The regional health service runs prosthetics clinics where people choose a powered hand before they are fitted with one. The clinics need a demonstration piece: a powered five-finger right hand on a display forearm that stands on a table and copies a clinician's data glove over Bluetooth. It must have at least six separate motions: four fingers, thumb bend and thumb swing.

The hand must also lift off its stand and fit the clinics' practice sockets. These have a 38 mm H7 bore and four M3 screws at 90 degrees, 24 mm below the wrist face. Clinics charge from 12 to 24 V adapters with a 5.5 x 2.1 mm plug.

Visitors touch and knock the fingers, so a blow from behind must not break one. A held object must stay held when the supply is cut, and staff must still be able to free a trapped finger with the main switch off. The clinics' own technicians change fingers with hand tools. Use is indoors and dry.

The maker is an instrument firm with general machining, fabrication and assembly. It has regular suppliers of castings, sheet work, plastics, rubber, springs, gears, electronics and finishes.

| Target or limit | Value |
|---|---|
| Quantity | 300 a year |
| Press at longest fingertip | 10 N |
| Press at thumb pad | 15 N |
| Held in a pinch | 0.5 kg |
| Any motion, end to end, unloaded | 1.5 s at most |
| Running on one charge, closing and opening every 15 s | 6 h |
| Supply, as in the sockets | 7.4 V nominal, 42 W peak |
| Palm width without thumb | 90 mm at most |
| Wrist face to longest fingertip | 200 mm at most |
| Height on stand, hand open | 380 mm at most |
| Base | 140 mm square at most |
| Mass of hand; with stand | 0.6 kg; 1.5 kg at most |
| Price | 4,000 euro at most |

---

**What the clinics' use asks of the hand**

The hard case is the longest finger, straight, pressing 10 N at its pad. The second is holding 0.5 kg with the supply cut. With rubber pads and an assumed friction of 0.5, a 10 N pinch holds 2 x 0.5 x 10 = 10 N, against a weight of 4.9 N. The third is misuse: fingers knocked from behind, or forced open.

**1. All six drives sit in the hand**

Motors in the forearm, pulling tendons, would free the palm. But the hand has to leave its stand and work in a practice socket, and tendons would have to be parted and set again at every change. So the motors go in the palm and thumb, and only a five-wire cable crosses the wrist.

Each finger's drive lies in line with it. From knuckle axis to motor end it is 73 mm long. The little finger's knuckle stands 83 mm above the wrist face, which leaves about 10 mm. Motors 10 mm across, in brackets 11 mm wide at 18.6 mm pitch, give a palm of 79 mm.

**2. One motor bends both joints of a finger**

A motor at each joint would grip more freely. Four more motors of 19 g add 76 g to a hand estimated at 540 g, which breaks the 0.6 kg limit, and they add to the price. Instead, a crossed coupling link runs from the knuckle bracket to the end segment and curls it as the first segment turns.

**3. A screw that holds without current**

Holding a pinch by current, with two motors at 1 A, would empty a 2.6 Ah pack in 1.3 hours. A worm could lock too. The finger needs about 16 screw turns for 90 degrees, or 63:1, and a single-start wheel of that ratio at module 0.3 is 19 mm across, too large for a finger about 13 mm deep at the knuckle.

A 4-40 lead screw has a lead angle of 4.75 degrees. Greased, with friction 0.15 on its 60-degree thread, its effective friction angle is 9.8 degrees, so it locks. The force path is:

- Motor: 3.6 mN m at 1 A, through 24:1 at 80%, gives 69 mN m.
- Screw: 2π x 0.32 x 69 / 0.635 = 218 N at the nut.
- Bearings: thrust bearings rated 590 N static take this, so the gearhead's shaft and gears don't. Its threaded nose only passes it on to the bracket.
- Knuckle: the crank's 7 mm radius gives a 5.4 mm lever with the finger straight. Less 7% friction, that is 1.1 N m.
- Pad: the coupled joints make an effective lever of 104 mm. Less the springs' 10 N mm, this leaves 10.5 N.

**4. Fingers that give way to a knock**

If nut and links were joined, a blow from behind would go into the screw. So the finger nut only pushes a separate crosshead. A knocked finger lifts its crosshead off the nut, folds, and is opened again by two torsion springs. Together these give about 9.7 N mm on the straight finger, against 7 N mm for the longest finger's weight.

With the nut drawn back to its wall, a push on the pad of an open finger goes through the heels of its links into the bracket, past the screw.

**5. A thumb with two unlike drives**

The bend uses the same 24 mm motor and screw, upside down in the thumb's core, on a 9.5 mm crank. The least lever for the nut's push is 7.7 mm, so 218 x 7.7 x 0.93 = 1.56 N m. At about 81 mm that presses 19 N.

The swing lies across the heel of the palm, where a 16 mm motor suffices: 121 N x 4.8 mm x 0.93 = 0.54 N m. The boot over the thumb's root is estimated to cost 0.04 N m. Both thumb nuts push and pull, since the thumb has no springs.

**6. Metal where force runs, nylon where hands touch**

Frame, brackets, finger channels, fingertip roots, swivel and thumb core are 7075 aluminium, which keeps mass down. Lead screws and links are stainless, the headed pins hardened 420, and nuts and bushes phosphor bronze.

The painted skin has eleven different shapes. At, say, 5,000 euro a mould, tools would add about 180 euro to each of the first 300 hands. The price limit therefore decides for sintered PA12, which also lets the palm carry its ribs and posts without draft. Only the soft parts justify moulds.

**7. A stand that is also the battery socket**

A 55 mm aluminium tube holds the pack, receiver board and charger. A collar at its top repeats the sockets' 38 mm bore. Aluminium blocks radio, so a nylon panel fills a notch in the tube's foot and carries switch and charging socket.

The base is 125 mm square, 3 mm stainless. A solid plug adds weight low down: about 180 g in steel, as modelled, but only 60 g in the aluminium that the mass limit asks for. A fixed clamp would be steadier, but would tie the stand to one table. So a loose one comes in the box: a desk clamp of cast aluminium, 0.12 kg at most, for table tops up to 40 mm. It grips the plate's edge, where 35 mm lie free beside the tube.

**8. Power, leads and release**

Five motors at 1 A, one at 0.55 A and the boards draw 5.7 A, or 42 W at 7.4 V. That sets the 6 A fuse and AWG20 supply wires. Each motor has one six-wire lead, and the order of the sockets round the board tells them apart. The thumb's lead lies in its cover, is held at swivel and palm, and has slack at both axes.

A rubber key on the back opens the hand. It bridges the main switch while pressed, so it works after a stop.

With a flat pack the key would be dead, and a hand that opened before that would drop what it holds. So with 0.3 Ah left the controller has to refuse new grips, hold on and stop the drives for all but the key. That covers two hours of the boards' 0.12 A with the main switch left on, 0.24 Ah, and ten openings of 3 s at 5.7 A, 0.05 Ah.

**Bought parts**

Gearmotors with encoders, thrust bearings, shims, circlips, dowels, clips, inserts, screws, board spacers, battery with its foam pad, switch, socket, cable grommet, rubber feet, boot band and desk clamp.

**Making**

- Milled 7075: frame, brackets, channels, roots, swivel, thumb core. Bearing seat and motor bore share a set-up.
- Turned: screws, nuts, crossheads, bushes, spacers, pins, collar, wrist adapter, plug. The adapter's upright and lug are then milled, and the pins hardened and ground.
- Laser-cut: base plate and links. The links' eyes are reamed in a jig.
- Sintered PA12: skin parts, painted, and the battery carrier, unpainted.
- Moulded: rubber pads and release key, silicone boot.
- Wound: finger springs. Sawn: forearm tube.

**Assembly and service**

1. Build each drive, with its links, into its bracket. On the fingers, then pin on coupling link, end segment and channel.
2. Screw the thumb's swing bracket and the four fingers to the frame.
3. Fit knuckle cover, palm shell, wrist adapter and fingertips, then thumb, boot and band.
4. Fit the main board, plug in the leads and close the back shell.
5. Build the foot with carrier, board and battery. Lower the tube and set in the collar.
6. Join the wrist plug, set in the hand and drive four radial screws.

To change a finger, open the hand and take off back shell, main board and knuckle cover. Two M2 screws then free its bracket.

**Check against the brief**

- Longest fingertip, 10 N: 10.5 N by calculation when straight, but not shown: a thread friction of 0.17 in place of 0.15 leaves 9.6 N. It has to be measured, and the crank lengthened if need be. Folded is estimated at 11 N, to be tested. This is a short press at 1 A; the motor's continuous rating gives about 5.8 N, and the screw holds what was reached.
- Thumb, 15 N: met, 19 N at the least lever, also at 1 A.
- Pinch, 0.5 kg: met at friction 0.5; to be tested on real objects.
- Motion time: met. The longest takes 10 mm of nut travel at 8.4 mm/s, 1.2 s.
- Running, 6 h: to be tested. Less the key's reserve, the pack allows (2.6 - 0.3) / 6 = 0.38 A on average. After 0.12 A for the boards, a 15 s cycle may draw 1.6 A during its 2.4 s of motion.
- Supply: 7.4 V met. Peak missed: a full pack at 8.4 V gives 5.7 x 8.4 = 48 W, so the controller has to hold all currents together to 5 A.
- Palm width: met, 79 mm.
- Wrist to fingertip: met, 93 + 35 + 50 = 178 mm.
- Height: met, 336 mm.
- Base: met, 125 mm.
- Mass: hand estimated at 0.54 kg. With stand and clamp missed: base plate 370, plug 180, tube 147, collar 77, pack 98, carrier with electronics and leads about 50, hand 540 and clamp 120 g make 1.58 kg, without the reliefs for thumb and fingers. The plug has to become aluminium, which saves 0.12 kg; to be weighed with the reliefs.
- Grip with the supply cut: met, the screws lock. Release with the main switch off: met by calculation while the pack is plugged in, once 0.3 Ah is kept for the key. The pack's voltage at that charge, on which the controller acts, is to be measured, on aged packs too. If the main switch stays on for more than two hours after the drives have stopped, the pack may need charging before the key works, so the boards must be made to switch themselves off in time.
- Knock from behind: met in principle by the folding finger; to be tested. Not met for the thumb, whose nuts can't let go: both its drives need a relief, still to be worked out, that yields before the bearings suffer but holds against two fingers in a pinch, about 2 x 11 = 22 N.
- Finger change with hand tools: met.
- Socket and charger: met, with a 37.96 mm spigot and a 12 to 24 V charger. The sockets' plug and signals are still to be asked of the clinics, as radio and key's bypass stay in the stand.
- Motions and glove: six motions met, with six drives; the Bluetooth link through the nylon panel is to be tested with the clinics' glove.
- Quantity and price: not costed; 300 sets have to be priced against the 4,000 euro before release. Sintered skins, one screw for all drives and coupled joints serve them.

Weak spots, accepted only where the brief allows it:

- The loose stand tips at about 13.1 N x 61 mm / 336 mm = 2.4 N pushed level at the fingertips. The palm must be held while the key is pressed. Even 1.5 kg on 140 mm would give only 14.7 N x 70 mm / 336 mm = 3.1 N, so the clamp holds the base plate to the table wherever visitors reach the hand. Tightened to 200 N, 20 mm in from the plate's edge, it lets the stand bear (13.1 x 61 + 200 x 18.5) / 336 = 13 N even toward the clamped edge, the weakest way. Its grip has to be tested.
- A partly closed finger forced open has no relief. The bearing reaches its static rating at 590 x 5.4 / 104 = 31 N on the longest pad. The thumb has no relief either, until it gets the one asked for above. The fingers' case stays open too: their drives need one that yields between 11 and 31 N at the pad.
- The finger springs work at about 1,600 MPa when folded (1.08 x 32 x 9.4 / (π x 0.4³), with 1.08 for the coil's curvature); their life is to be tested.
- The finger joints are unsealed, which suits dry rooms only.

The model that follows shows the stand without its loose clamp, and still lacks the aluminium plug and the reliefs for thumb and fingers. Its notes still have the hand open before the pack runs flat, where the key's reserve belongs, and lack the 5 A limit. No hand goes to a clinic until all these are in, and until reliefs, clamp and the key's reserve have been tried.

design.py (build123d, millimetres) builds the pieces and their assembly, and ends with product, the parts list, where each made piece names the folder of its shop programs. Its other words: bodies: what moves as one, the first standing still; joins: how the copies of a body hold; joints: a tree, each at 0 in the pose drawn; loops: pins that close a linkage; couples: gears, screws, belts and cables; followers: pushed along until they touch; springs: their two ends; order: each copy with the way it comes from, and how far; show: about six seconds of the product at work; slings: cloth or cord fast to two bodies; bends: pressed aside as the other moves; yearly: how many are made in a year; spec: the ratings, loads, sizes and flows of such a product; drives: what moves each axis; tools: tool points with their payload; harnesses: wires and cables with their ends, holds and runs, cut to length. Part 1 of 3:

FILE: design.py
"""Six-drive bionic right hand on its display forearm.

x points out of the palm, y from the little finger to the index, z up the forearm.
"""
import functools
import math

from build123d import *


# ---------------------------------------------------------------- stand
BASE_SIDE, BASE_T, BASE_R, BASE_TURN = 125, 3, 3, -19
RUBBER_D, RUBBER_T, RUBBER_PITCH = 12, 1, 112  # feet under the plate's corners
SUNK = 0.2  # countersunk heads lie this far under the plate's and the tube's face
TUBE_D, TUBE_BORE, TUBE_L = 55, 50, 142
SPIGOT_D = 49.7  # slips into the drawn tube's raw bore
PLUG_H, PLUG_PCD, PLUG_SCREW_Z = 12, 24, 6
COLLAR_H, COLLAR_SPIGOT_L = 12, 17
WRIST_Z = RUBBER_T + BASE_T + TUBE_L + COLLAR_H
WRIST_SCREW_Z, WRIST_SCREW_ANGLES = -24, (45, 135, 225, 315)
FOOT_SCREW_ANGLES = (45, 135)
WRIST_BORE, WRIST_PLAY, WRIST_HOLLOW = 38, 0.04, 28
FLANGE_D, FLANGE_T = 50, 3
UPRIGHT_W, UPRIGHT_T, UPRIGHT_TOP = 21, 7, 18
CABLE_BORE, CABLE_X, CABLE_D, GROMMET_D = 12, -7.8, 4, 12.4
PANEL_W, PANEL_H, PANEL_R, PANEL_FACE, PANEL_T = 24, 64, 5, 22.4, 2  # service panel in the tube's foot
SWITCH_Z, SOCKET_Z = 50, 31  # above the base plate
CARRIER_FLOOR, CARRIER_POST = 2, 4
PACK_W, PACK_T, PACK_H, PACK_Z, CUP_H = 37, 19, 67, 52, 24  # two 18650 cells in a sleeve
PACK_PAD = (26, 12, 7)  # 10 mm foam on top of the pack, as the wrist squeezes it
PACK_Y = -8
RECEIVER_W, RECEIVER_L, RECEIVER_R, RECEIVER_T = 38, 34, 7, 1.6
RECEIVER_HOLES = [(-16, 8.5), (16, 8.5), (0, -14)]
RECEIVER_Z = PLUG_H + CARRIER_FLOOR + CARRIER_POST

# ---------------------------------------------------------------- drive; z = 0 at the wall that stops the nut
SCREW_D, SCREW_LEAD, SCREW_TIP = 2.85, 0.635, 15.7  # 4-40 UNC, greased; at 4.75 degrees of lead it locks itself
JOURNAL_D, RELIEF_D, RELIEF_W = 3, 2.05, 1.1
BEARING_D, BEARING_W, RACE_T, RACE_PLAY = 8, 3.5, 1, 0.2  # F3-8M, in seats H7
RACE_SEAT = JOURNAL_D + 0.008  # the mean grip of an m5 journal in its shaft race
THRUST_WALL, WALL_HOLE, THRUST_D, THRUST_W = 1, 5, 5.6, 1
SHIM_BORE, SHIM_T, END_PLAY = 4, 0.2, 0.1  # DIN 988, picked to leave this play at most with the motor tight on its shoulder
FRONT_BEARING_Z = -THRUST_WALL - BEARING_W
REAR_BEARING_Z = FRONT_BEARING_Z - THRUST_W - BEARING_W
NOSE_Z = REAR_BEARING_Z - SHIM_T - END_PLAY
NOSE_D, NOSE_PITCH, NOSE_L, NOSE_THREAD, NOSE_TAP, NOSE_DRILL = 9, 0.5, 4.5, 2.7, 4.2, 5
HOUSING_Z = NOSE_Z - NOSE_L
PILOT_D, PILOT_L, PILOT_FLAT, PILOT_RIM = 7.98, 3.5, 3.5, 0.6  # the thumb's two motors have a plain nose; its flat aims the lead
SET_SCREW_Z, SET_SCREW_L = -12, 4  # bears on that flat
CIRCLIP_T, CIRCLIP_GROOVE, CIRCLIP_GROOVE_W = 0.8, 8.4, 0.9  # DIN 472 for an 8 mm bore: it takes the thrust in the thumb's drives
MOTOR_D, MOTOR_FLATS, GEARHEAD_L, MOTOR_L, SWING_MOTOR_L, ENCODER_L = 10, 9, 10, 24, 16, 3
MOTOR_END, SWING_MOTOR_END = (HOUSING_Z - GEARHEAD_L - length - ENCODER_L for length in (MOTOR_L, SWING_MOTOR_L))
TANG_W, TANG_L, TANG_SLOT, TANG_SLOT_L = 0.95, 2.2, 1, 2.5
NUT_D, NUT_W, TRUNNION_D, TRUNNION_L = 6, 6, 2, 2
LINK_T, LINK_Y, EYE_R, BIG_EYE_R, LINK_WAIST = 1, 3.1, 2.1, 2.5, 1.5
DRIVE_LINK, SWING_LINK, FINGER_LINK = 15, 5.5, 11.5
NUT_FACE, CROSSHEAD_FACE = 1.5, 1.8  # the flats on which a finger's nut pushes its crosshead
CROSSHEAD_HOLE, CROSSHEAD_TRUNNION, CROSSHEAD_EYE = 3.4, 3, 3.03
HEEL_L, HEEL_R = 6.6, 2.1  # the finger links' heels land on the floor of the slot one degree past straight
SPACER_D, SPACER_SEAT = 3.8, 3  # its ends are pressed into both drive links, and it runs on the crank pin

# ---------------------------------------------------------------- pivots
PIN_D, PRESS_HOLE, RUN_HOLE = 2, 2, 2.03  # m6 dowels in reamed holes
DOWEL_OVER = 0.008  # the upper limit of m6
LAND_D, WAIST_D = 2.02, 1.99  # ground pins: one land, s6 in its H7 cheek, keeps the pin from turning; head and clip keep it in
CLIP_D, CLIP_T, CLIP_MOUTH, CLIP_GROOVE, PIN_END = 4, 0.4, 1.28, 1.5, 0.8  # DIN 6799, size 1.5
CLIP_GROOVE_W = 0.5  # the standard's 0.44 is narrower than any blade
LEAD_IN = 0.3  # on pins, bushes and the mouths of their seats
PIVOT_HEAD = (4.4, 1.2, 0.9)  # across, high, edge radius
LOW_HEAD = (3.4, 0.8, 0.3)  # of crank and stub pins
STUB_Y, STUB_GRIP = 3, 2.9  # a stub pin goes in from inside the swivel, and its head keeps the swing link on
LINK_PIN_L = 8  # the link pins lie captive between the channel's cheeks
PIVOT_BUSH = (RUN_HOLE, 3, 3.6, 4.5)  # bore, seat, length, flange
SWING_BUSH = (3.06, 4, 3.9, 5.8)  # pressing closes the bore by 0.01, which leaves 0.04 on the m6 shaft
BUSH_FLANGE, BUSH_PRESS = 0.4, 0.02
SHAFT_D, SHAFT_L, SHAFT_HOLE = 3, 22, 2.99

# ---------------------------------------------------------------- knuckle; origin on its axis, outlines are (x, z, radius)
SCREW_X, WALL_Z = -6, -22.4
BRACKET_W, BRACKET_BACK, BRACKET_FOOT, SHOULDER_Z = 11, -11.5, 0.5, -8
BRACKET_END = WALL_Z + HOUSING_Z
GUIDE, GUIDE_RIB = NUT_D / 2 + 0.03, 5.4  # half the nut's slot; width of a guide that passes between the links
GUIDE_X, KNUCKLE_GUIDE_END = SCREW_X + GUIDE, -4.6
FORK_W, FORK_GAP, TONGUE_W = 12, 8.4, 7.5
PIN_LAND, STUB_LAND = (0, (FORK_W - FORK_GAP) / 2), (FORK_GAP / 2 - STUB_Y, STUB_GRIP)
COUPLER_T, COUPLER_SLOT, KNUCKLE_SLOT_Z, SPRING_SLOT, ROOT_SLOT_Z = 2.5, 2.8, -6.2, 4, 2.5
BRACKET_SCREWS = (-13.5, -19.5)
CRANK, CRANK_OPEN = 7, -127  # degrees from the finger's line
SEAT_PIN, ROOT_PIN = (3.4, -3.4), (-3.2, -3.4)  # ends of the crossed coupling link
WEB_X, WEB_T, WEB_START, WEB_SHORT = -6, 1.2, 1, 12.5
COVER_W, COVER_BACK, COVER_START, HOOD_L, GLUE = 14.4, -8.6, 2.6, 7, 0.12
ROOT_TANG, ROOT_EYE_R = (-2.4, 3, 17), 2.3  # back, front, top
SPRING_WIRE, SPRING_R, SPRING_TURNS, SPRING_W = 0.4, 2.05, 8, 3.45  # torsion springs round the bushes of knuckle and middle joint
SPRING_LEG = ((4.6, 175), (10.2, 197))  # length and heading of the two straights that lead past the link's pin to the web
SPRING_TOE, SPRING_PRELOAD = (3.8, 87), 140  # the leg under the root, or on the bracket's link pin; degrees wound up with the finger straight
TIP_START, TIP_LEAN = 7.4, 17
PAD_L, PAD_SLOPE, PAD_DEPTH, PAD_CAP = 18, 28, 2.8, 5  # the pad wraps over the finger's end, which pinches
FINGER_TRAVEL = 90

# ---------------------------------------------------------------- palm; z = 0 at the wrist face
KNUCKLE_X, FINGER_PITCH, FINGER_FAN = -1.5, 18.6, 3
SHORT, LONG = 31, 35
LITTLE_TIP, INDEX_TIP, MIDDLE_TIP = 35, 44, 50
# place in the row, knuckle height, first segment, end segment, flexion as posed
FINGERS = {"index": (1.5, 89, SHORT, INDEX_TIP, 85), "middle": (0.5, 93, LONG, MIDDLE_TIP, 10),
           "ring": (-0.5, 90, LONG, INDEX_TIP, 6), "little": (-1.5, 83, SHORT, LITTLE_TIP, 4)}
FRAME_X, FRAME_T, FRAME_TOP, SEAT_PLAY = -1.5, 3.5, -10, 0.1
FRAME_FRONT = FRAME_X + FRAME_T
WINDOW_W, WINDOW_L, WINDOW_Z = 7, 22, -36
LEAD_CLIP = (1, 20, 9)  # a forked rib of the palm shell that takes the thumb's lead
WRIST_BOLTS = [(side * y, z) for side in (-1, 1) for y, z in ((7.4, 7.1), (3.7, 13.2))]
STANDOFFS, STANDOFF_L = [(0, 40), (-17, 59), (17, 59), (0, 72)], 12
PALM_POSTS = [(-16.5, 50), (16.5, 50), (-15.8, 36), (-14.8, 15.6)]
KNUCKLE_POSTS = [(-17.6, 66), (17.6, 71)]
BACK_POSTS = [(-35.5, 65), (35.5, 73.5)]
TAIL_LUG, TAIL_LUG_W, TAIL_SCREW_Z = (-24, -18.5), 4.6, 7  # holds the back shell's tail
POST_D, BACK_SEAT = 5.6, 3
BOARD_W, BOARD_H, BOARD_T, BOARD_Z = 57, 52, 1, 50
BOARD_NOTCH = (20, -3, 11)  # floor, middle and width of the two cut-outs for the thumb's plugs
FINGER_SOCKETS = {"index": 23.3, "middle": 13.4, "ring": -13.4, "little": -23.3}  # y along the board's lower edge
BOARD_X = FRAME_X - STANDOFF_L
BUTTON_Z, BUTTON_D, BUTTON_X, BUTTON_STEM = 64, 8, -21, 3.6  # the stem stands 0.4 off the switch
BUTTON_WEB_D, BUTTON_RIM_D = 12, 15
SHELL_WALL, SEAM_X, BAND_Z, BAND_TILT, SEAM = 1.8, -10, 64.5, 8, 0.1
DECK_DROP, DECK_R, CHEEK_X, CHEEK_TOP = 12, 3, -3, 88
RIBS, RIB_PITCH, RIB_Z, GROOVE_DEPTH = 10, 4.2, 18.9, 0.9
RIB_ENDS = [(-30,), (-28,), (-18,), (25,)]  # degrees round the section at which the grooves lift out, lowest to highest
# z, back, front, little finger's side, thumb's side, fullness behind and in front, widest line
PALM_ROWS = [(0, -28, 28, -28, 28, 2, 2, 0), (8, -27, 26.5, -30, 30, 2, 2.3, -1), (16, -26, 24, -35.5, 35, 2.1, 3.1, -4),
             (26, -25, 21, -38.5, 38, 2.3, 3.8, -7.5), (44, -25, 15, -39.5, 39.5, 2.4, 3.8, -8), (60, -24.5, 15, -39.5, 39.5, 2.4, 3.8, -8),
             (72, -23.5, 15, -39.5, 39.5, 2.5, 3.8, -8), (86, -22, 10, -39, 39.5, 2.6, 3.8, -8), (95, -19.5, 4, -35, 37, 2.6, 3, -8),
             (100, -16, -1, -27, 31, 2.6, 2.6, -8), (103, -12, -4, -13, 19, 2.4, 2.4, -8)]

# ---------------------------------------------------------------- thumb
SWING_Y, SWING_Z, SWIVEL_ARM = 23, 25, 22  # under the boot
SWING_X = FRAME_FRONT - BRACKET_BACK
SWING_WALL_Z, SWING_OPEN = -13.2, -130
SWIVEL_H, SWIVEL_THROAT, SWIVEL_CROTCH, SWIVEL_EYE = 14, 4.5, 16.5, 4.5
LUG_IN, LUG_OUT, LUG_HALF, LUG_CHAMFER, LUG_FLOOR = 7.45, 11.5, 3.8, 2, -9.8
EAR_TOP, SWING_GUIDE_END = -6, 3
SWING_SCREWS = [(-9.5, 0), (9.5, 0), (-8.5, -22.5)]  # on the bracket
SWING_TRAVEL, THUMB_TRAVEL, THUMB_LEAN, THUMB_CRANK = 90, 55, 7, 9.5
SPINE_X, SPINE_T, SPINE_W, SPINE_END = 2, 2.6, 8, -64
THUMB_COVER_SCREWS, THUMB_COVER_SCREW_X, THUMB_COVER_SEAT = (14, 20), 0.4, 7.8
THUMB_TIP_SCREW, THUMB_TIP_SEAT = 61, 4.4
THUMB_PAD = (-2.6, 72, -6)  # x and z of its heel, slope
LEAD_Y, LEAD_WAY, LEAD_LOOP = -6.7, 2.6, 6  # way of the thumb's lead
LEAD_GRIP, LEAD_SLIT = 2.2, 0.9  # a keyhole groove holds it clear of the nut
# z along the thumb, inner side, outer side, half width, fullness
THUMB_ROWS = [(9, -4.5, 14.5, 9.5, 3), (30, -4, 14.5, 9.5, 2.8), (42, -3.6, 15.2, 9.5, 2.7), (51, -3.6, 16, 9.8, 2.6)]
THUMB_NECK = (-3.2, 13, 9.3, 55.3)  # inner side, outer side, half width, top
THUMB_NOTCH = [(-5, 43), (3, 56), (-5, 56)]  # the covers are cut back under the tip, where the dark spine shows
THUMB_TIP_ROWS = [(55.5, -3.8, 13.6, 9.3, 2.6), (60, -4.4, 15.2, 10.2, 2.5), (67, -5.2, 15.2, 10.4, 2.3), (76, -6.5, 12.4, 10, 2.2), (84, -7.4, 9.6, 9, 2.1)]
THUMB_DOME = 9
# The middle of the boot's wall, from the palm to the cuff: x and z at the web, x and z at the heel, the two sides in y, and their fullness
BOOT_RINGS = [(-6, 44, -6, 8, -15, 35, 2.3, 2.6), (5, 46, 8, 2, -15, 43, 2.4, 3), (16, 43.6, 21, 1, -12.5, 42, 2.4, 3), (22, 40.5, 29, 0.8, -6.5, 40, 2.3, 2.7),
              (25.2, 39.8, 36.5, 2.7, 2, 38.6, 2.3, 2.4), (27.8, 42, 46, 7.5, 6.6, 37.6, 2.3, 2.3), (29.7, 46, 50.3, 22, 9, 35.8, 2.5, 2.5),
              (32.3, 52, 52.7, 40, 11.2, 34.6, 2.7, 2.7), (35, 59.5, 54.5, 55, 12.8, 33.2, 2.8, 2.8)]
THUMB_OPENING = [(14, 14, 3), (16, 10.5, 3), (23, 11, 3), (42, 20.5, 3), (42, 29.5, 3), (26, 34.2, 3), (14, 34.2, 3)]
BOOT_WALL, FOLD_LEAST = 0.8, 2
BOOT_FOLDS = [(3.1, 3.6, 0.8), (4.05, 4.5, 0.85), (4.95, 5.3, 0.6), (5.95, 6.2, 0)]  # where each fold's two sides stand among the rings, and its share of the depth
FOLD_DEPTHS = [(4,), (6.5,), (7,), (5.5,), (3,), (1,), (0.5,), (1,), (4,)]  # from the web round the palm's flank to the heel and back
RIM_NECK, RIM_LIP, RIM_GROOVE, RIM_H = 1.3, 3.6, 1.2, 2.4  # a lipped rim round the opening traps the boot's flange
BEAD_W, BEAD_DEPTH = 3.5, 0.7  # the cuff's bead lies in a groove round the thumb's covers
CORE_PLAY, BEAD_FLOOR = 0.15, 0.8  # the covers' room on the core, and the wall that the groove leaves over it
STRAP_W, STRAP_T, STRAP_INSET, BEAD_SQUEEZE = 2, 0.3, 0.7, 0.1  # a steel band, sunk in the cuff, squeezes the bead by this much from each side

ON_FLOOR, HANGING = (Align.CENTER, Align.CENTER, Align.MIN), (Align.CENTER, Align.CENTER, Align.MAX)
COUNTERSUNK = {2: (4.48, 2.4, 1.3), 3: (6.72, 3.4, 2)}  # ISO 10642: head, clearance hole, key


# ---------------------------------------------------------------- linkage geometry
def polar(radius, angle):
    """(x, z) at an angle from z toward x."""
    return radius * math.sin(math.radians(angle)), radius * math.cos(math.radians(angle))


def heading(start, end):
    return math.degrees(math.atan2(end[0] - start[0], end[1] - start[1]))


def slider(pin, link):
    """Where the trunnions stand on the screw, and how the links lean, for a crank pin at (x, z)."""
    z = pin[1] - math.sqrt(link ** 2 - (pin[0] - SCREW_X) ** 2)
    return z, heading((SCREW_X, z), pin)


def coupler_length(length):
    return math.dist(SEAT_PIN, (ROOT_PIN[0], length + ROOT_PIN[1]))


def four_bar(length, flexion):
    """The end segment's angle against the first, and the coupling link's lean."""
    joint, arm = polar(length, flexion), math.hypot(*ROOT_PIN)
    span = math.dist(joint, SEAT_PIN)
    turn = heading(joint, SEAT_PIN) + math.degrees(math.acos((arm ** 2 + span ** 2 - coupler_length(length) ** 2) / (2 * arm * span)))
    pin = [a + b for a, b in zip(joint, polar(arm, turn))]
    return (turn - heading((0, 0), ROOT_PIN) - flexion + 180) % 360 - 180, heading(SEAT_PIN, pin)


def knuckle(name):
    place, height = FINGERS[name][:2]
    return Pos(KNUCKLE_X, place * FINGER_PITCH, height) * Rot(-place * FINGER_FAN, 0, 0)


def on_frame(name, y, z):
    """A point of a finger's bracket, as (y, z) on the palm frame."""
    return tuple((knuckle(name) * Pos(0, y, z)).position)[1:]


def thumb_crank(lean):
    return polar(THUMB_CRANK, THUMB_TRAVEL / 2 - 90 - lean)


FINGER_CRANK = polar(CRANK, CRANK_OPEN)
SWING_CRANK = polar(CRANK, SWING_OPEN + SWING_TRAVEL)
CRANK_STEP = Rot(0, 0, -SWING_OPEN - SWING_TRAVEL) * Pos(0, CRANK - BIG_EYE_R, 0)  # the swing crank is thinned from here on, so that its clips pass under the lugs
BEND_CRANK = (SWIVEL_ARM - thumb_crank(0)[0], -thumb_crank(0)[1])
FRAME_BRACKET_HOLES = [on_frame(name, 0, z) for name in FINGERS for z in BRACKET_SCREWS]
FRAME_SWING_HOLES = [(SWING_Y + z, SWING_Z - y) for y, z in SWING_SCREWS]


# ---------------------------------------------------------------- modelling helpers
def outline(circles):
    """The face inside a string drawn anticlockwise round circles (x, y, r); r < 0 is a hollow corner, r = 0 a sharp one."""
    pairs = list(zip(circles, circles[1:] + circles[:1]))
    ways = [math.atan2(b[1] - a[1], b[0] - a[0]) + math.asin((a[2] - b[2]) / math.dist(a[:2], b[:2])) for a, b in pairs]

    def touch(c, way):
        return c[0] + c[2] * math.sin(way), c[1] - c[2] * math.cos(way)

    edges = []
    for k, (a, b) in enumerate(pairs):
        if a[2]:
            sweep_angle = (ways[k] - ways[k - 1]) % math.copysign(math.tau, a[2])
            edges.append(Edge.make_three_point_arc(*(touch(a, ways[k - 1] + f * sweep_angle) for f in (0, 0.5, 1))))
        edges.append(Edge.make_line(touch(a, ways[k]), touch(b, ways[k])))
    return Face(Wire(edges))


def block(x, y, z):
    """A box between two values along each axis; a single value is a width about zero."""
    spans = [sorted(s) if isinstance(s, tuple) else (-s / 2, s / 2) for s in (x, y, z)]
    return Solid.make_box(*(b - a for a, b in spans), Plane(tuple(a for a, _ in spans)))


def rod(d, start, way, length):
    return Solid.make_cylinder(d / 2, length, Plane(start, z_dir=way))


def seat(point, out):
    """The place of a screw's head or a hole's mouth on a face that looks along out."""
    return Plane(point, z_dir=out).location


def radial(angle, radius, z):
    return Rot(0, 0, angle) * seat((radius, 0, z), (1, 0, 0))


def countersink(d, depth):
    """The room of a countersunk screw, from its head's top downward."""
    head, hole, _ = COUNTERSUNK[d]
    points = [(0, 3), (head / 2 + 0.2, 3), (head / 2 + 0.2, 0.2), (hole / 2, (hole - head) / 2), (hole / 2, -depth), (0, -depth)]
    return Solid.revolve(Face(Wire.make_polygon([(r, 0, z) for r, z in points])), 360, Axis.Z)


def lead_in(d, mouth, out):
    """The chamfer at a hole's mouth."""
    return Solid.make_cone(d / 2 - LEAD_IN, d / 2 + 2 * LEAD_IN, 3 * LEAD_IN, Plane(mouth, z_dir=out).offset(-2 * LEAD_IN))


def lead_ins(d, width, *centres):
    """Both mouths of the holes along y at these (x, z)."""
    return [lead_in(d, (x, side * width / 2, z), (0, side, 0)) for x, z in centres for side in (-1, 1)]


def between(rows, place):
    """The row at a fractional place in the list, on curves that pass through all rows and never overshoot them."""
    k = min(int(place), len(rows) - 2)
    t, row = place - k, []
    for column in zip(*rows):
        steps = [b - a for a, b in zip(column, column[1:])]
        slopes = [steps[0], *(2 * p * q / (p + q) if p * q > 0 else 0 for p, q in zip(steps, steps[1:])), steps[-1]]
        row.append(column[k] + t * t * (3 - 2 * t) * steps[k] + t * (1 - t) ** 2 * slopes[k] + t * t * (t - 1) * slopes[k + 1])
    return row


def row_at(rows, z):
    low, high = 0, len(rows) - 1
    for _ in range(24):
        middle = (low + high) / 2
        low, high = (middle, high) if between([row[:1] for row in rows], middle)[0] < z else (low, middle)
    return between(rows, low)


def oval(angle, fullness):
    """A point of the unit superellipse: fullness 2 is a circle, 4 nearly a square."""
    c, s = math.cos(math.radians(angle)), math.sin(math.radians(angle))
    reach = (abs(c) ** fullness + abs(s) ** fullness) ** (-1 / fullness)
    return reach * c, reach * s


def skin_point(row, angle):
    z, x0, x1, y0, y1, behind, ahead, widest = row
    front = math.cos(math.radians(angle)) > 0
    c, s = oval(angle, ahead if front else behind)
    return Vector(widest + c * (x1 - widest if front else widest - x0), (y0 + y1 + s * (y1 - y0)) / 2, z)


def through(rings):
    """A smooth solid through closed rings of points."""
    return Solid.make_loft([Wire([Edge.make_spline(ring, periodic=True, parameters=list(range(len(ring) + 1)))]) for ring in rings])


def capped(side):
    return Solid(Shell([side, *(Face(Wire([edge])) for edge in side.edges() if edge.is_closed)]))


def rippled(rings, tolerance):
    """A solid through many close rings, which follows ribs; its seam runs through each ring's first point."""
    return capped(Face.make_surface_from_array_of_points([[*ring, ring[0]] for ring in rings], tol=tolerance, min_deg=3))


def skin(rows, points=20, steps=2):
    sections = [between(rows, k / steps) for k in range(steps * (len(rows) - 1) + 1)]
    return through([[skin_point(row, 180 + 360 * k / points) for k in range(points)] for row in sections])


def digit(rows, dome=0):
    """A finger's or thumb's skin from rows (z, back, front, half width, fullness), closed by a dome."""
    rows = list(rows)
    (z0, a0, b0, *_), (z, a, b, half, fullness) = rows[-2:]
    drift = (a + b - a0 - b0) / 2 / (z - z0)
    for angle in (25, 48, 68, 84) if dome else ():
        rise, size = polar(1, angle)
        middle = (a + b) / 2 + drift * dome * rise
        rows.append((z + dome * rise, middle - size * (b - a) / 2, middle + size * (b - a) / 2, size * half, fullness))
    return skin([(z, a, b, -half, half, n, n, (a + b) / 2) for z, a, b, half, n in rows])


# ---------------------------------------------------------------- stand
def make_base_plate():
    with BuildPart() as plate:
        with BuildSketch():
            RectangleRounded(BASE_SIDE, BASE_SIDE, BASE_R)
        extrude(amount=BASE_T)
        with PolarLocations(PLUG_PCD / 2, 4):
            add(seat((0, 0, SUNK), (0, 0, -1)) * countersink(3, BASE_T), mode=Mode.SUBTRACT)
    return plate.part


def make_bottom_plug():
    with BuildPart() as plug:
        Cylinder(SPIGOT_D / 2, PLUG_H, align=ON_FLOOR)
        chamfer(plug.edges().filter_by(GeomType.CIRCLE).sort_by(Axis.Z)[-1], 0.8)
        with PolarLocations(PLUG_PCD / 2, 4, BASE_TURN):
            Hole(3 / 2)
        with Locations(*((x, y, PLUG_H) for x, y in RECEIVER_HOLES)):
            Hole(2 / 2, 7)
        with Locations(*(radial(a, SPIGOT_D / 2, PLUG_SCREW_Z) for a in FOOT_SCREW_ANGLES)):
            Hole(3 / 2, 7)
    return plug.part


def panel_window(play=0.0):
    """The notch in the tube's foot, as a solid that reaches out through the wall."""
    half, r = PANEL_W / 2 - play, PANEL_R - play
    top = PANEL_H - PANEL_R
    face = Plane.XZ * outline([(-half, -1, 0), (half, -1, 0), (half - r, top, r), (r - half, top, r)])
    return Solid.extrude(face, (0, TUBE_D, 0))


def make_forearm_tube():
    with BuildPart() as tube:
        with BuildSketch():
            Circle(TUBE_D / 2)
            Circle(TUBE_BORE / 2, mode=Mode.SUBTRACT)
        extrude(amount=TUBE_L)
        add(panel_window(), mode=Mode.SUBTRACT)
        with Locations(*TUBE_SCREWS):
            add(countersink(3, 4), mode=Mode.SUBTRACT)
    return tube.part


def make_wrist_collar():
    bore, spigot, rim, foot = WRIST_BORE / 2, SPIGOT_D / 2, TUBE_D / 2, -COLLAR_H - COLLAR_SPIGOT_L
    with BuildPart() as collar:
        with BuildSketch(Plane.XZ):
            Polygon((bore, foot), (spigot - 0.8, foot), (spigot, foot + 0.8), (spigot, -COLLAR_H), (rim - 0.4, -COLLAR_H), (rim, 0.4 - COLLAR_H),
                    (rim, -0.4), (rim - 0.4, 0), (bore + 0.6, 0), (bore, -0.6), align=None)
        revolve(axis=Axis.Z)
        with Locations(*(radial(a, spigot, WRIST_SCREW_Z) for a in WRIST_SCREW_ANGLES)):
            Hole(3.4 / 2, 8)
    return collar.part


def make_wrist_adapter():
    spigot, hollow, foot = (WRIST_BORE - WRIST_PLAY) / 2, WRIST_HOLLOW / 2, -COLLAR_H - COLLAR_SPIGOT_L
    with BuildPart() as adapter:
        with BuildSketch(Plane.XZ):
            Polygon((0, -FLANGE_T), (hollow, -FLANGE_T), (hollow, foot), (spigot - 0.8, foot), (spigot, foot + 0.8), (spigot, 0),
                    (FLANGE_D / 2, 0), (FLANGE_D / 2, FLANGE_T), (0, FLANGE_T), align=None)
        revolve(axis=Axis.Z)
        add(block((FRAME_FRONT, FRAME_FRONT + UPRIGHT_T), UPRIGHT_W, (FLANGE_T, UPRIGHT_TOP)))
        add(block(TAIL_LUG, TAIL_LUG_W, (FLANGE_T, TAIL_SCREW_Z + 3)))
        add(rod(2, (TAIL_LUG[0], 0, TAIL_SCREW_Z), (1, 0, 0), TAIL_LUG[1] - TAIL_LUG[0]), mode=Mode.SUBTRACT)
        add(rod(CABLE_BORE, (CABLE_X, 0, -FLANGE_T), (0, 0, 1), 2 * FLANGE_T), mode=Mode.SUBTRACT)
        with Locations(*(seat((FRAME_FRONT, y, z), (-1, 0, 0)) for y, z in WRIST_BOLTS)):
            Hole(3 / 2, UPRIGHT_T)
        with Locations(*(radial(a, spigot, WRIST_SCREW_Z) for a in WRIST_SCREW_ANGLES)):
            Hole(3 / 2, 8)
    return adapter.part


def make_battery_carrier():
    """Floor, service panel, rear post and battery cup in one piece; the panel is the radio's window"""
    inside, floor = TUBE_BORE / 2 - 0.4, PLUG_H + CARRIER_FLOOR
    with BuildPart() as carrier:
        Cylinder(TUBE_D / 2, PANEL_H, align=ON_FLOOR)
        add(panel_window(0.3), mode=Mode.INTERSECT)
        add(block(TUBE_D, (0, PANEL_FACE - PANEL_T), (floor, PANEL_H)), mode=Mode.SUBTRACT)
        Cylinder(TUBE_BORE / 2 + 0.2, PLUG_H, align=ON_FLOOR, mode=Mode.SUBTRACT)
        Cylinder(TUBE_D, 0.4, align=ON_FLOOR, mode=Mode.SUBTRACT)
        with BuildSketch(Plane.XY.offset(PLUG_H)):
            Circle(inside)
        extrude(amount=CARRIER_FLOOR)
        with BuildSketch(Plane.XY.offset(floor)):
            with Locations(*RECEIVER_HOLES):
                Circle(POST_D / 2)
        extrude(amount=CARRIER_POST)
        with BuildSketch(Plane.XY.offset(floor)):
            Circle(inside)
            with Locations((0, -inside)):
                Rectangle(PANEL_W, 2 * (inside - RECEIVER_L / 2 - 1), mode=Mode.INTERSECT)
        extrude(amount=PACK_Z + CUP_H - floor)
        with BuildSketch(Plane((0, PACK_Y, PACK_Z - CARRIER_FLOOR))):
            SlotOverall(PACK_W + 3.6, PACK_T + 3.6)
        extrude(amount=CUP_H + CARRIER_FLOOR)
        with BuildSketch(Plane((0, PACK_Y, PACK_Z))):
            SlotOverall(PACK_W + 0.6, PACK_T + 0.6)
        extrude(amount=CUP_H, mode=Mode.SUBTRACT)
        add(rod(7, (*RECEIVER_HOLES[2], PACK_Z), (0, 0, -1), CARRIER_FLOOR), mode=Mode.SUBTRACT)  # the driver's way to the rear screw
        with Locations(*((x, y, RECEIVER_Z) for x, y in RECEIVER_HOLES)):
            Hole(2.4 / 2, CARRIER_FLOOR + CARRIER_POST)
        with BuildSketch(Plane.XZ.offset(-PANEL_FACE)):
            with Locations((0, (SWITCH_Z + SOCKET_Z + 5) / 2)):
                RectangleRounded(17, SWITCH_Z - SOCKET_Z + 19, 1)
        extrude(amount=PANEL_FACE - TUBE_D, mode=Mode.SUBTRACT)
        with BuildSketch(Plane.XZ.offset(-PANEL_FACE)):
            with Locations((0, SWITCH_Z)):
                Rectangle(12.9, 19.2)  # panel cut-out of a 21 x 15 rocker switch
            with Locations((0, SOCKET_Z)):
                Circle(8.3 / 2)
        extrude(amount=PANEL_T, mode=Mode.SUBTRACT)
    return carrier.part


def make_receiver_board():
    with BuildPart() as board:
        with BuildSketch():
            RectangleRounded(RECEIVER_W, RECEIVER_L, RECEIVER_R)
            with Locations(*RECEIVER_HOLES):
                Circle(2.2 / 2, mode=Mode.SUBTRACT)
        extrude(amount=RECEIVER_T)
    return board.part


# ---------------------------------------------------------------- drives
def make_lead_screw():
    r, journal, relief = SCREW_D / 2, RACE_SEAT / 2, -THRUST_WALL
    with BuildPart() as screw:
        with BuildSketch(Plane.XZ):
            Polygon((0, REAR_BEARING_Z), (journal - LEAD_IN, REAR_BEARING_Z), (journal, REAR_BEARING_Z + LEAD_IN), (journal, FRONT_BEARING_Z - THRUST_W),
                    (THRUST_D / 2, FRONT_BEARING_Z - THRUST_W), (THRUST_D / 2, FRONT_BEARING_Z), (journal, FRONT_BEARING_Z), (journal, relief),
                    (RELIEF_D / 2, relief), (RELIEF_D / 2, relief + RELIEF_W), (r, relief + RELIEF_W),
                    (r, SCREW_TIP - 0.4), (r - 0.4, SCREW_TIP), (0, SCREW_TIP), align=None)
        revolve(axis=Axis.Z)
        add(block(TANG_SLOT, THRUST_D, (REAR_BEARING_Z, REAR_BEARING_Z + TANG_SLOT_L)), mode=Mode.SUBTRACT)
    return screw.part


def trunnion_barrel(trunnion, hole):
    """The walls of its slot keep it from turning and take the links' side thrust."""
    with BuildPart() as barrel:
        Cylinder(NUT_D / 2, NUT_W, rotation=(90, 0, 0))
        Cylinder(trunnion / 2, NUT_W + 2 * TRUNNION_L, rotation=(90, 0, 0))
        ends = barrel.edges().filter_by(GeomType.CIRCLE).sort_by(Axis.Y)
        chamfer([ends[0], ends[-1]], 0.15)
        Hole(hole / 2)
    return barrel.part


def make_drive_nut():
    return trunnion_barrel(TRUNNION_D, SCREW_D)


def make_finger_nut():
    """It only pushes: a finger that is knocked from behind lifts its crosshead off the nut, folds away and springs back."""
    with BuildPart() as nut:
        Cylinder(NUT_D / 2, NUT_W, rotation=(90, 0, 0))
        Hole(SCREW_D / 2)
        split(bisect_by=Plane.XY.offset(NUT_FACE), keep=Keep.BOTTOM)
    return nut.part


def make_crosshead():
    with BuildPart() as crosshead:
        add(trunnion_barrel(CROSSHEAD_TRUNNION, CROSSHEAD_HOLE))
        split(bisect_by=Plane.XY.offset(-CROSSHEAD_FACE), keep=Keep.TOP)
    return crosshead.part


def coupler_outline(length):
    """An S that passes in front of the knuckle's spring and behind the middle joint's."""
    span = coupler_length(length)
    shin, belly, neck = 4.2, span - 16, span - 4.4
    return outline([(0, 0, EYE_R), (-2.9, shin, 6.3), (-3.4, belly, 8), (2.7, neck, -3), (0, span, EYE_R), (2.8, neck, 6), (-4.4, belly, -5), (-2.9, shin, -2.9)])


def flat_link(face, length, thickness, far_hole=RUN_HOLE, near_hole=RUN_HOLE):
    with BuildPart() as link:
        with BuildSketch():
            add(face)
            Circle(near_hole / 2, mode=Mode.SUBTRACT)
            with Locations((0, length)):
                Circle(far_hole / 2, mode=Mode.SUBTRACT)
        extrude(amount=thickness)
    return link.part


def make_drive_link():
    x, near, far = LINK_WAIST + 3, 3.2, DRIVE_LINK - 3.6
    face = outline([(0, 0, EYE_R), (x, near, -3), (x, far, -3), (0, DRIVE_LINK, BIG_EYE_R), (-x, far, -3), (-x, near, -3)])
    return flat_link(face, DRIVE_LINK, LINK_T, SPACER_SEAT)


def make_finger_link():
    """Its heel passes a push on the straight finger to the bracket, past crosshead, nut, screw and bearings."""
    x, near, far = LINK_WAIST + 3, 3.6, FINGER_LINK - 3.6
    side = [(0, 0, BIG_EYE_R), (x, near, -3), (x, far, -3)]
    face = outline([(0, HEEL_R - HEEL_L, HEEL_R), *side, (0, FINGER_LINK, BIG_EYE_R), *((-a, b, r) for a, b, r in reversed(side))])
    return flat_link(face, FINGER_LINK, LINK_T, SPACER_SEAT, CROSSHEAD_EYE)


def make_swing_link():
    return flat_link(outline([(0, 0, EYE_R), (0, SWING_LINK, EYE_R)]), SWING_LINK, LINK_T)


def make_short_coupling_link():
    return flat_link(coupler_outline(SHORT), coupler_length(SHORT), COUPLER_T)


def make_long_coupling_link():
    return flat_link(coupler_outline(LONG), coupler_length(LONG), COUPLER_T)


def make_link_spacer():
    with BuildPart() as spacer:
        Cylinder((SPACER_SEAT + BUSH_PRESS) / 2, 2 * (LINK_Y + LINK_T))
        Hole(RUN_HOLE / 2)
        chamfer(spacer.edges().filter_by(GeomType.CIRCLE), LEAD_IN / 2)
        Cylinder(SPACER_D / 2, 2 * LINK_Y)
        Hole(RUN_HOLE / 2)
    return spacer.part


def flanged_bush(bore, seat_d, length, flange):
    """The flange's chamfer leads the fork over it."""
    r = (seat_d + BUSH_PRESS) / 2
    with BuildPart() as bush:
        with BuildSketch(Plane.XZ):
            Polygon((bore / 2, -length), (r - LEAD_IN / 2, -length), (r, LEAD_IN - length), (r, 0), (flange / 2, 0), (flange / 2, BUSH_FLANGE - LEAD_IN),
                    (flange / 2 - LEAD_IN, BUSH_FLANGE), (bore / 2, BUSH_FLANGE), align=None)
        revolve(axis=Axis.Z)
    return bush.part


def make_pivot_bush():
    return flanged_bush(*PIVOT_BUSH)


def make_swing_bush():
    return flanged_bush(*SWING_BUSH)


def headed_pin(grip, land, head_d, head_h, head_r):
    """Grip is the length from the head to the clip's groove."""
    with BuildPart() as pin:
        Cylinder(head_d / 2, head_h, align=ON_FLOOR)
        fillet(pin.edges().filter_by(GeomType.CIRCLE).sort_by(Axis.Z)[-1], head_r)
        Cylinder(WAIST_D / 2, grip + CLIP_GROOVE_W + PIN_END, align=HANGING)
        chamfer(pin.edges().filter_by(GeomType.CIRCLE).sort_by(Axis.Z)[0], LEAD_IN)
        add(rod(LAND_D, (0, 0, -land[0]), (0, 0, -1), land[1] - land[0]))
        with Locations((0, 0, -grip)):
            add(ring(CLIP_GROOVE, head_d, -CLIP_GROOVE_W), mode=Mode.SUBTRACT)
    return pin.part


def make_crank_pin():
    return headed_pin(FORK_W, PIN_LAND, *LOW_HEAD)


def make_stub_pin():
    return headed_pin(STUB_GRIP, STUB_LAND, *LOW_HEAD)


def make_pivot_pin():
    return headed_pin(FORK_W, PIN_LAND, *PIVOT_HEAD)


def drive_bore(wall_z, mouth):
    """From a housing's rear end: its mouth as (radius, depth), the bearing seat, and the screw's way through the thrust wall."""
    floor = -HOUSING_Z - THRUST_WALL
    points = [(0, 0), *mouth, (BEARING_D / 2, floor), (WALL_HOLE / 2, floor), (WALL_HOLE / 2, floor + 3), (0, floor + 3)]
    return Pos(SCREW_X, 0, wall_z + HOUSING_Z) * Solid.revolve(Face(Wire.make_polygon([(r, 0, z) for r, z in points])), 360, Axis.Z)


def finger_bore():
    """With the motor's thread, and a cone that leads into the bearing seat."""
    nose, core, race = NOSE_D / 2, (NOSE_D - NOSE_PITCH) / 2, BEARING_D / 2
    return drive_bore(WALL_Z, [(nose, 0), (nose, NOSE_TAP), (core, NOSE_TAP), (core, NOSE_DRILL), (race, NOSE_DRILL + 0.6 * (core - race))])


def thumb_bore(wall_z):
    """One plain bore for bearings and motor, with the circlip's groove and the set screw's hole."""
    race, groove, near = BEARING_D / 2, CIRCLIP_GROOVE / 2, NOSE_L - CIRCLIP_T
    far = near + CIRCLIP_GROOVE_W
    bore = drive_bore(wall_z, [(race + LEAD_IN, 0), (race, LEAD_IN), (race, near), (groove, near), (groove, far), (race, far)])
    return bore + rod(2, (SCREW_X, 0, wall_z + SET_SCREW_Z), (1, 0, 0), 10)


def housing_back(guide_end):
    """The side of a knuckle bracket or thumb core on which the drive lies, with the slot in which the nut slides."""
    return [(0, 0, -GUIDE_X), (SCREW_X, WALL_Z + GUIDE, -GUIDE), (SCREW_X - GUIDE - 0.6, guide_end - 0.8, 0.6), (BRACKET_BACK + 1, guide_end - 1.2, 1),
            (BRACKET_BACK, BRACKET_END, 0)]


def tongue_sides():
    return [block(30, (side * TONGUE_W / 2, side * BRACKET_W), (SHOULDER_Z, 10)) for side in (-1, 1)]


def make_knuckle_bracket():
    with BuildPart() as bracket:
        with BuildSketch(Plane.XZ):
            add(outline([*housing_back(KNUCKLE_GUIDE_END), (BRACKET_FOOT, BRACKET_END, 0), (BRACKET_FOOT + 2.2, SHOULDER_Z - 1.4, -2.2), (*SEAT_PIN, 2.3)]))
            Circle(PIVOT_BUSH[1] / 2, mode=Mode.SUBTRACT)
            with Locations(SEAT_PIN):
                Circle(PRESS_HOLE / 2, mode=Mode.SUBTRACT)
        extrude(amount=BRACKET_W / 2, both=True)
        add(tongue_sides(), mode=Mode.SUBTRACT)
        add(block(30, COUPLER_SLOT, (KNUCKLE_SLOT_Z, 10)), mode=Mode.SUBTRACT)
        add(block(30, SPRING_SLOT, (SEAT_PIN[1], 10)), mode=Mode.SUBTRACT)
        add(lead_ins(PIVOT_BUSH[1], TONGUE_W, (0, 0)) + lead_ins(PRESS_HOLE, TONGUE_W, SEAT_PIN), mode=Mode.SUBTRACT)
        add(finger_bore(), mode=Mode.SUBTRACT)
        with Locations(*(seat((BRACKET_FOOT, 0, z), (1, 0, 0)) for z in BRACKET_SCREWS)):
            Hole(2 / 2, 5)
    return bracket.part


# ---------------------------------------------------------------- fingers
def finger_channel(length):
    """The first segment: two cheeks and a web, with the crank behind the knuckle."""
    with BuildPart() as channel:
        with BuildSketch(Plane.XZ):
            add(outline([(*FINGER_CRANK, BIG_EYE_R), (0, 0, 4.4), (23, length * 0.45, -20), (0, length, 4.8),
                         (WEB_X + 6, length - 6, 6), (WEB_X - 3, 0.6, -3)]))
            with Locations((0, 0), (0, length), FINGER_CRANK):
                Circle(PRESS_HOLE / 2, mode=Mode.SUBTRACT)
        extrude(amount=FORK_W / 2, both=True)
        with BuildSketch(Plane.XZ):
            Rectangle(30, 3 * length)
            with Locations((WEB_X - 1, WEB_START)):
                Rectangle(WEB_T + 1, length - WEB_SHORT - WEB_START, align=Align.MIN, mode=Mode.SUBTRACT)
        extrude(amount=FORK_GAP / 2, both=True, mode=Mode.SUBTRACT)
        add(lead_ins(PRESS_HOLE, FORK_W, (0, 0), (0, length), FINGER_CRANK), mode=Mode.SUBTRACT)
    return channel.part


def make_short_finger_channel():
    return finger_channel(SHORT)


def make_long_finger_channel():
    return finger_channel(LONG)


def finger_cover(length):
    """Wraps the channel's back: deep flanks at the knuckle, a narrow hood over the middle joint."""
    half, top = COVER_W / 2, length + HOOD_L
    rows = [(0, COVER_BACK - 0.2, 8, half + 0.3, 4), (length / 2, COVER_BACK, 8, half + 0.1, 4), (top + 1, COVER_BACK + 0.2, 8, half, 3.6)]
    with BuildPart() as cover:
        add(digit(rows))
        with BuildSketch(Plane.XZ):
            add(outline([(-12, COVER_START, 0), (2.6, COVER_START + 1.5, 1.5), (0.2, 8, 3.6), (1.6, length - 3, -5.6), (-5, top - 1.5, 1.5), (-12, top, 0)]))
        extrude(amount=COVER_W, both=True, mode=Mode.INTERSECT)
        add(block((WEB_X - GLUE, 10), FORK_W + 2 * GLUE, (0, length - 2)), mode=Mode.SUBTRACT)
        add(rod(11.6, (0, -FORK_W / 2 - GLUE, length - 1.5), (0, 1, 0), FORK_W + 2 * GLUE), mode=Mode.SUBTRACT)
        add(block((-7.2, 10), FORK_GAP + 0.2, (length - WEB_SHORT, top)), mode=Mode.SUBTRACT)
    return cover.part


def make_short_finger_cover():
    return finger_cover(SHORT)


def make_long_finger_cover():
    return finger_cover(LONG)


def make_fingertip_root():
    back, front, top = ROOT_TANG
    with BuildPart() as root:
        with BuildSketch(Plane.XZ):
            add(outline([(*ROOT_PIN, ROOT_EYE_R), (0, 0, 4.2), (front + 4, TIP_START, -4), (front - 1, top - 1, 1), (back + 1, top - 1, 1), (back - 4, TIP_START, -4)]))
            Circle(PIVOT_BUSH[1] / 2, mode=Mode.SUBTRACT)
            with Locations(ROOT_PIN):
                Circle(PRESS_HOLE / 2, mode=Mode.SUBTRACT)
        extrude(amount=TONGUE_W / 2, both=True)
        add(block(30, SPRING_SLOT, (-10, ROOT_SLOT_Z)), mode=Mode.SUBTRACT)
        add(lead_ins(PIVOT_BUSH[1], TONGUE_W, (0, 0)) + lead_ins(PRESS_HOLE, TONGUE_W, ROOT_PIN), mode=Mode.SUBTRACT)
    return root.part


def spring_leg(side, *straights):
    """The corners of a leg that leaves the coil at that side, along straights of (length, heading)."""
    corners = [Vector(0, side * SPRING_W / 2, 0)]
    for length, angle in ((SPRING_R, straights[0][1] - 90 * side), *straights):
        x, z = polar(length, angle)
        corners.append(corners[-1] + Vector(x, 0, z))
    return corners[1:]


def finger_spring(curl):
    """With 5.6 to 9.4 N mm each, two of them open a finger and keep its crosshead on the nut; the longest finger's weight asks 7 N mm of the pair."""
    toe = (SPRING_TOE[0], SPRING_TOE[1] + curl)
    with BuildPart() as spring:
        with BuildSketch(Plane.XZ):
            Circle(SPRING_R + 0.55 * SPRING_WIRE)
            Circle(SPRING_R - 0.55 * SPRING_WIRE, mode=Mode.SUBTRACT)
        extrude(amount=SPRING_W / 2 + 0.55 * SPRING_WIRE, both=True)
        for corners in (spring_leg(-1, *SPRING_LEG), spring_leg(1, toe)):
            with BuildSketch(Plane(corners[0], z_dir=corners[1] - corners[0])):
                Circle(SPRING_WIRE / 2)
            sweep(path=Wire.make_polygon(corners, close=False), transition=Transition.RIGHT)
    return spring.part


def make_finger_spring():
    return finger_spring(CURL["little"])


def make_index_finger_spring():
    return finger_spring(CURL["index"])


def tip_end(length):
    """The end of a fingertip; all lengths are alike over their last 20 mm, and take the same pad."""
    return Pos(length * math.tan(math.radians(TIP_LEAN)), 0, length)


def pad_seat(length):
    return tip_end(length) * Rot(0, PAD_SLOPE, 0) * Pos(PAD_DEPTH, 0, -PAD_L) * Rot(0, 90, 0)


def pad_room():
    return block((-40, 0), 30, (0, 15))


def capped_pad_room():
    return pad_room() + block((-40, PAD_CAP - PAD_L), 30, 30)


@functools.cache
def fingertip_skin(length):
    x = tip_end(length).position.X
    swell = (TIP_START + length - 21) / 2
    return digit([(TIP_START, -5.6, 6.2, 6.6, 2.8), (swell, x / 2 - 11.2, x / 2 + 2, 6.9, 2.5), (length - 21, x - 16, x - 3.6, 6.4, 2.3),
                  (length - 13, x - 12.6, x - 0.8, 6.1, 2.2), (length - 5, x - 7.8, x + 3.2, 5.7, 2.1)], dome=5)


def fingertip(length):
    back, front, top = ROOT_TANG
    with BuildPart() as tip:
        add(fingertip_skin(length))
        add(pad_seat(length) * capped_pad_room(), mode=Mode.SUBTRACT)
        add(block((back - GLUE, front + GLUE), TONGUE_W + 2 * GLUE, (0, top)), mode=Mode.SUBTRACT)
    return tip.part


def make_short_fingertip():
    return fingertip(LITTLE_TIP)


def make_fingertip():
    return fingertip(INDEX_TIP)


def make_long_fingertip():
    return fingertip(MIDDLE_TIP)


def grip_pad(whole, place, room):
    with BuildPart() as pad:
        add(room)
        add(place.inverse() * whole, mode=Mode.INTERSECT)
    return pad.part


def make_finger_pad():
    return grip_pad(fingertip_skin(INDEX_TIP), pad_seat(INDEX_TIP), capped_pad_room())

# ---------------------------------------------------------------- thumb
def make_swing_bracket():
    """Lies across the heel of the palm: origin on the swing axis, which is y; its back sits on the frame."""
    end, ear = SWING_WALL_Z + HOUSING_Z, SWING_SCREWS[2]
    half, rib, r = BRACKET_W / 2, GUIDE_RIB / 2, 2.2
    flank = [(half, end, 0), (half, SWING_WALL_Z, 0), (rib + r, SWING_WALL_Z + r, -r), (rib, SWING_GUIDE_END, 0)]
    with BuildPart() as bracket:
        with BuildSketch(Plane.YZ.offset(BRACKET_BACK)):
            add(outline([(-half, end, 0), (half, end, 0), (half + r, -LUG_HALF - r, -r), (LUG_OUT, -LUG_HALF, 0), (LUG_OUT, LUG_HALF, 0),
                         (-LUG_OUT, LUG_HALF, 0), (-LUG_OUT, -LUG_HALF, 0), (-half - r, -LUG_HALF - r, -r)]))
        extrude(amount=LUG_FLOOR - BRACKET_BACK)
        for side in (-1, 1):
            add(block((BRACKET_BACK, LUG_HALF), (side * LUG_IN, side * LUG_OUT), 2 * LUG_HALF))
        chamfer(bracket.edges().filter_by(Axis.Y).group_by(Axis.X)[-1], LUG_CHAMFER)
        with BuildSketch(Plane.YZ.offset(BRACKET_BACK)):  # the housing, and the rib that guides the nut
            add(outline(flank + [(-y, z, radius) for y, z, radius in reversed(flank)]))
        extrude(amount=SWING_GUIDE_END - BRACKET_BACK)
        add(block((SCREW_X - GUIDE, GUIDE_X), BRACKET_W, (SWING_WALL_Z, SWING_GUIDE_END)), mode=Mode.SUBTRACT)
        with BuildSketch(Plane.YZ.offset(BRACKET_BACK)):
            add(outline([(1 - half, end, 0), (1 - half, ear[1] + 8, 0), (-half, ear[1] + 8, 0), (-half - r, ear[1] + 3 + r, -r), (*ear, 3)]))
        extrude(amount=EAR_TOP - BRACKET_BACK)
        add(thumb_bore(SWING_WALL_Z), mode=Mode.SUBTRACT)
        Cylinder(SWING_BUSH[1] / 2, 2 * LUG_OUT, rotation=(90, 0, 0), mode=Mode.SUBTRACT)
        with Locations(*(seat((BRACKET_BACK, y, z), (-1, 0, 0)) for y, z in SWING_SCREWS)):
            Hole(2 / 2, EAR_TOP - BRACKET_BACK)
    return bracket.part


def make_thumb_swivel():
    """Two forks at right angles: one on the swing shaft (z), one round the thumb's root (y)."""
    half, gap, reach, r = FORK_W / 2, FORK_GAP / 2, BEND_CRANK[0] + 4, 2.2
    with BuildPart() as swivel:
        with BuildSketch():
            add(outline([(0, 0, LUG_HALF), (2, 4 - half, 4), (reach, -half, 0), (reach, -gap, 0), (SWIVEL_CROTCH + r, r - gap, -r), (SWIVEL_CROTCH + r, gap - r, -r),
                         (reach, gap, 0), (reach, half, 0), (1.5, half + 4, -4), (*SWING_CRANK, BIG_EYE_R)]))
            Circle(SHAFT_HOLE / 2, mode=Mode.SUBTRACT)
            with Locations(SWING_CRANK):
                Circle(PRESS_HOLE / 2, mode=Mode.SUBTRACT)
        extrude(amount=SWIVEL_H / 2, both=True)
        with BuildSketch(Plane.XZ):
            add(outline([(-10, -SWIVEL_H / 2, 0), (*BEND_CRANK, SWIVEL_H / 2 + BEND_CRANK[1]), (SWIVEL_ARM, 0, SWIVEL_EYE), (SWIVEL_CROTCH + r, SWIVEL_EYE, 0),
                         (SWIVEL_CROTCH + r, SWIVEL_H, 0), (-10, SWIVEL_H, 0)]))
            with Locations((SWIVEL_ARM, 0), BEND_CRANK):
                Circle(PRESS_HOLE / 2, mode=Mode.SUBTRACT)
        extrude(amount=FORK_W, both=True, mode=Mode.INTERSECT)
        add(block((-10, SWIVEL_THROAT), 30, FORK_GAP), mode=Mode.SUBTRACT)
        add([CRANK_STEP * block(20, (0, 10), (side * (STUB_Y + STUB_GRIP), side * SWIVEL_H)) for side in (-1, 1)], mode=Mode.SUBTRACT)
        add([lead_in(PRESS_HOLE, (x, -half, z), (0, -1, 0)) for x, z in ((SWIVEL_ARM, 0), BEND_CRANK)], mode=Mode.SUBTRACT)
        add(lead_in(SHAFT_HOLE, (0, 0, SWIVEL_H / 2), (0, 0, 1)), mode=Mode.SUBTRACT)
    return swivel.part


def make_thumb_core():
    """A knuckle bracket with a spine that runs past the motor into the thumb's tip."""
    with BuildPart() as core:
        with BuildSketch(Plane.XZ):
            add(outline([*housing_back(SHOULDER_Z), (SPINE_X - SPINE_T, BRACKET_END, 0), (SPINE_X - SPINE_T + 0.8, SPINE_END + 0.8, 0.8), (SPINE_X - 0.8, SPINE_END + 0.8, 0.8),
                         (SPINE_X + 6, SHOULDER_Z + 2, -6)]))
            Circle(PIVOT_BUSH[1] / 2, mode=Mode.SUBTRACT)
            with Locations(*((-THUMB_COVER_SCREW_X, -z) for z in THUMB_COVER_SCREWS)):
                Circle(2 / 2, mode=Mode.SUBTRACT)
        extrude(amount=BRACKET_W / 2, both=True)
        add(tongue_sides(), mode=Mode.SUBTRACT)
        add([block(30, (side * SPINE_W / 2, side * BRACKET_W), (SPINE_END, BRACKET_END)) for side in (-1, 1)], mode=Mode.SUBTRACT)
        add([block((BRACKET_BACK, SCREW_X), (side * GUIDE_RIB / 2, side * BRACKET_W), (WALL_Z + GUIDE, 0)) for side in (-1, 1)], mode=Mode.SUBTRACT)
        add(thumb_bore(WALL_Z), mode=Mode.SUBTRACT)
        with Locations(seat((SPINE_X, 0, -THUMB_TIP_SCREW), (1, 0, 0))):
            Hole(2 / 2, SPINE_T)
    return core.part


def thumb_inside(top):
    """Room for the spine, the motor and its leads, from the housing up to a height."""
    start = -BRACKET_END
    return [block((-SPINE_X, SPINE_T - SPINE_X + 0.2), SPINE_W + 0.3, (start, 0.5 - SPINE_END)),
            block((0, -SCREW_X), SPINE_W - 2, (start, top)),
            rod(MOTOR_D + 0.8, (-SCREW_X, 0, start), (0, 0, 1), top - start),
            rod(LEAD_GRIP, (-SCREW_X, LEAD_Y, 0), (0, 0, 1), -WALL_Z),
            Pos(-SCREW_X, 0, 0) * block(LEAD_SLIT, (LEAD_Y, 0), (0, -WALL_Z)),
            Pos(-SCREW_X, 0, 0) * block(LEAD_WAY, (LEAD_Y - LEAD_WAY / 2, 0), (-WALL_Z, top))]


def thumb_cover(side):
    inner, outer, half, top = THUMB_NECK
    with BuildPart() as cover:
        add(digit(THUMB_ROWS))
        with BuildSketch(Plane(((inner + outer) / 2, 0, top))):
            RectangleRounded(outer - inner, 2 * half, 7.6)
        extrude(amount=THUMB_ROWS[-1][0] - 1 - top)
        with BuildSketch(Plane.XZ):
            Polygon(*THUMB_NOTCH, align=None)
        extrude(amount=2 * half, both=True, mode=Mode.SUBTRACT)
        add(THUMB.inverse() * HAND * cuff_band(BEAD_DEPTH, SEAM), mode=Mode.SUBTRACT)
        add(block((-SPINE_X - CORE_PLAY, CORE_PLAY - BRACKET_BACK), BRACKET_W, (0, 0.3 - BRACKET_END)), mode=Mode.SUBTRACT)
        for room in thumb_inside(top):
            add(room, mode=Mode.SUBTRACT)
        add(block(60, (side * SEAM, side * 20), 200), mode=Mode.INTERSECT)
        with Locations(*thumb_cover_screws(side)):
            add(countersink(2, 4), mode=Mode.SUBTRACT)
    return cover.part


def thumb_cover_screws(side):
    return [seat((THUMB_COVER_SCREW_X, side * THUMB_COVER_SEAT, z), (0, side, 0)) for z in THUMB_COVER_SCREWS]


def make_inner_thumb_cover():
    return thumb_cover(-1)


def make_outer_thumb_cover():
    return thumb_cover(1)


@functools.cache
def thumb_tip_skin():
    return digit(THUMB_TIP_ROWS, dome=THUMB_DOME)


def make_thumb_tip():
    top = 1.5 - WALL_Z - MOTOR_END
    with BuildPart() as tip:
        add(thumb_tip_skin())
        add(THUMB_PAD_SEAT * pad_room(), mode=Mode.SUBTRACT)
        for room in thumb_inside(top):
            add(room, mode=Mode.SUBTRACT)
        add(rod(2 * LEAD_LOOP, (0, LEAD_Y - LEAD_WAY / 2 + LEAD_LOOP, top), (1, 0, 0), 1.5 - SCREW_X), mode=Mode.SUBTRACT)
        add(THUMB_TIP_SCREW_SEAT * countersink(2, 4), mode=Mode.SUBTRACT)
    return tip.part


def make_thumb_pad():
    return grip_pad(thumb_tip_skin(), THUMB_PAD_SEAT, pad_room())


def boot_point(place, angle):
    web_x, web_z, heel_x, heel_z, y0, y1, *fullness = between(BOOT_RINGS, place)
    c, s = oval(angle, fullness[math.sin(math.radians(angle)) > 0])
    return Vector(heel_x + web_x + c * (heel_x - web_x), y0 + y1 + s * (y1 - y0), heel_z + web_z + c * (heel_z - web_z)) / 2
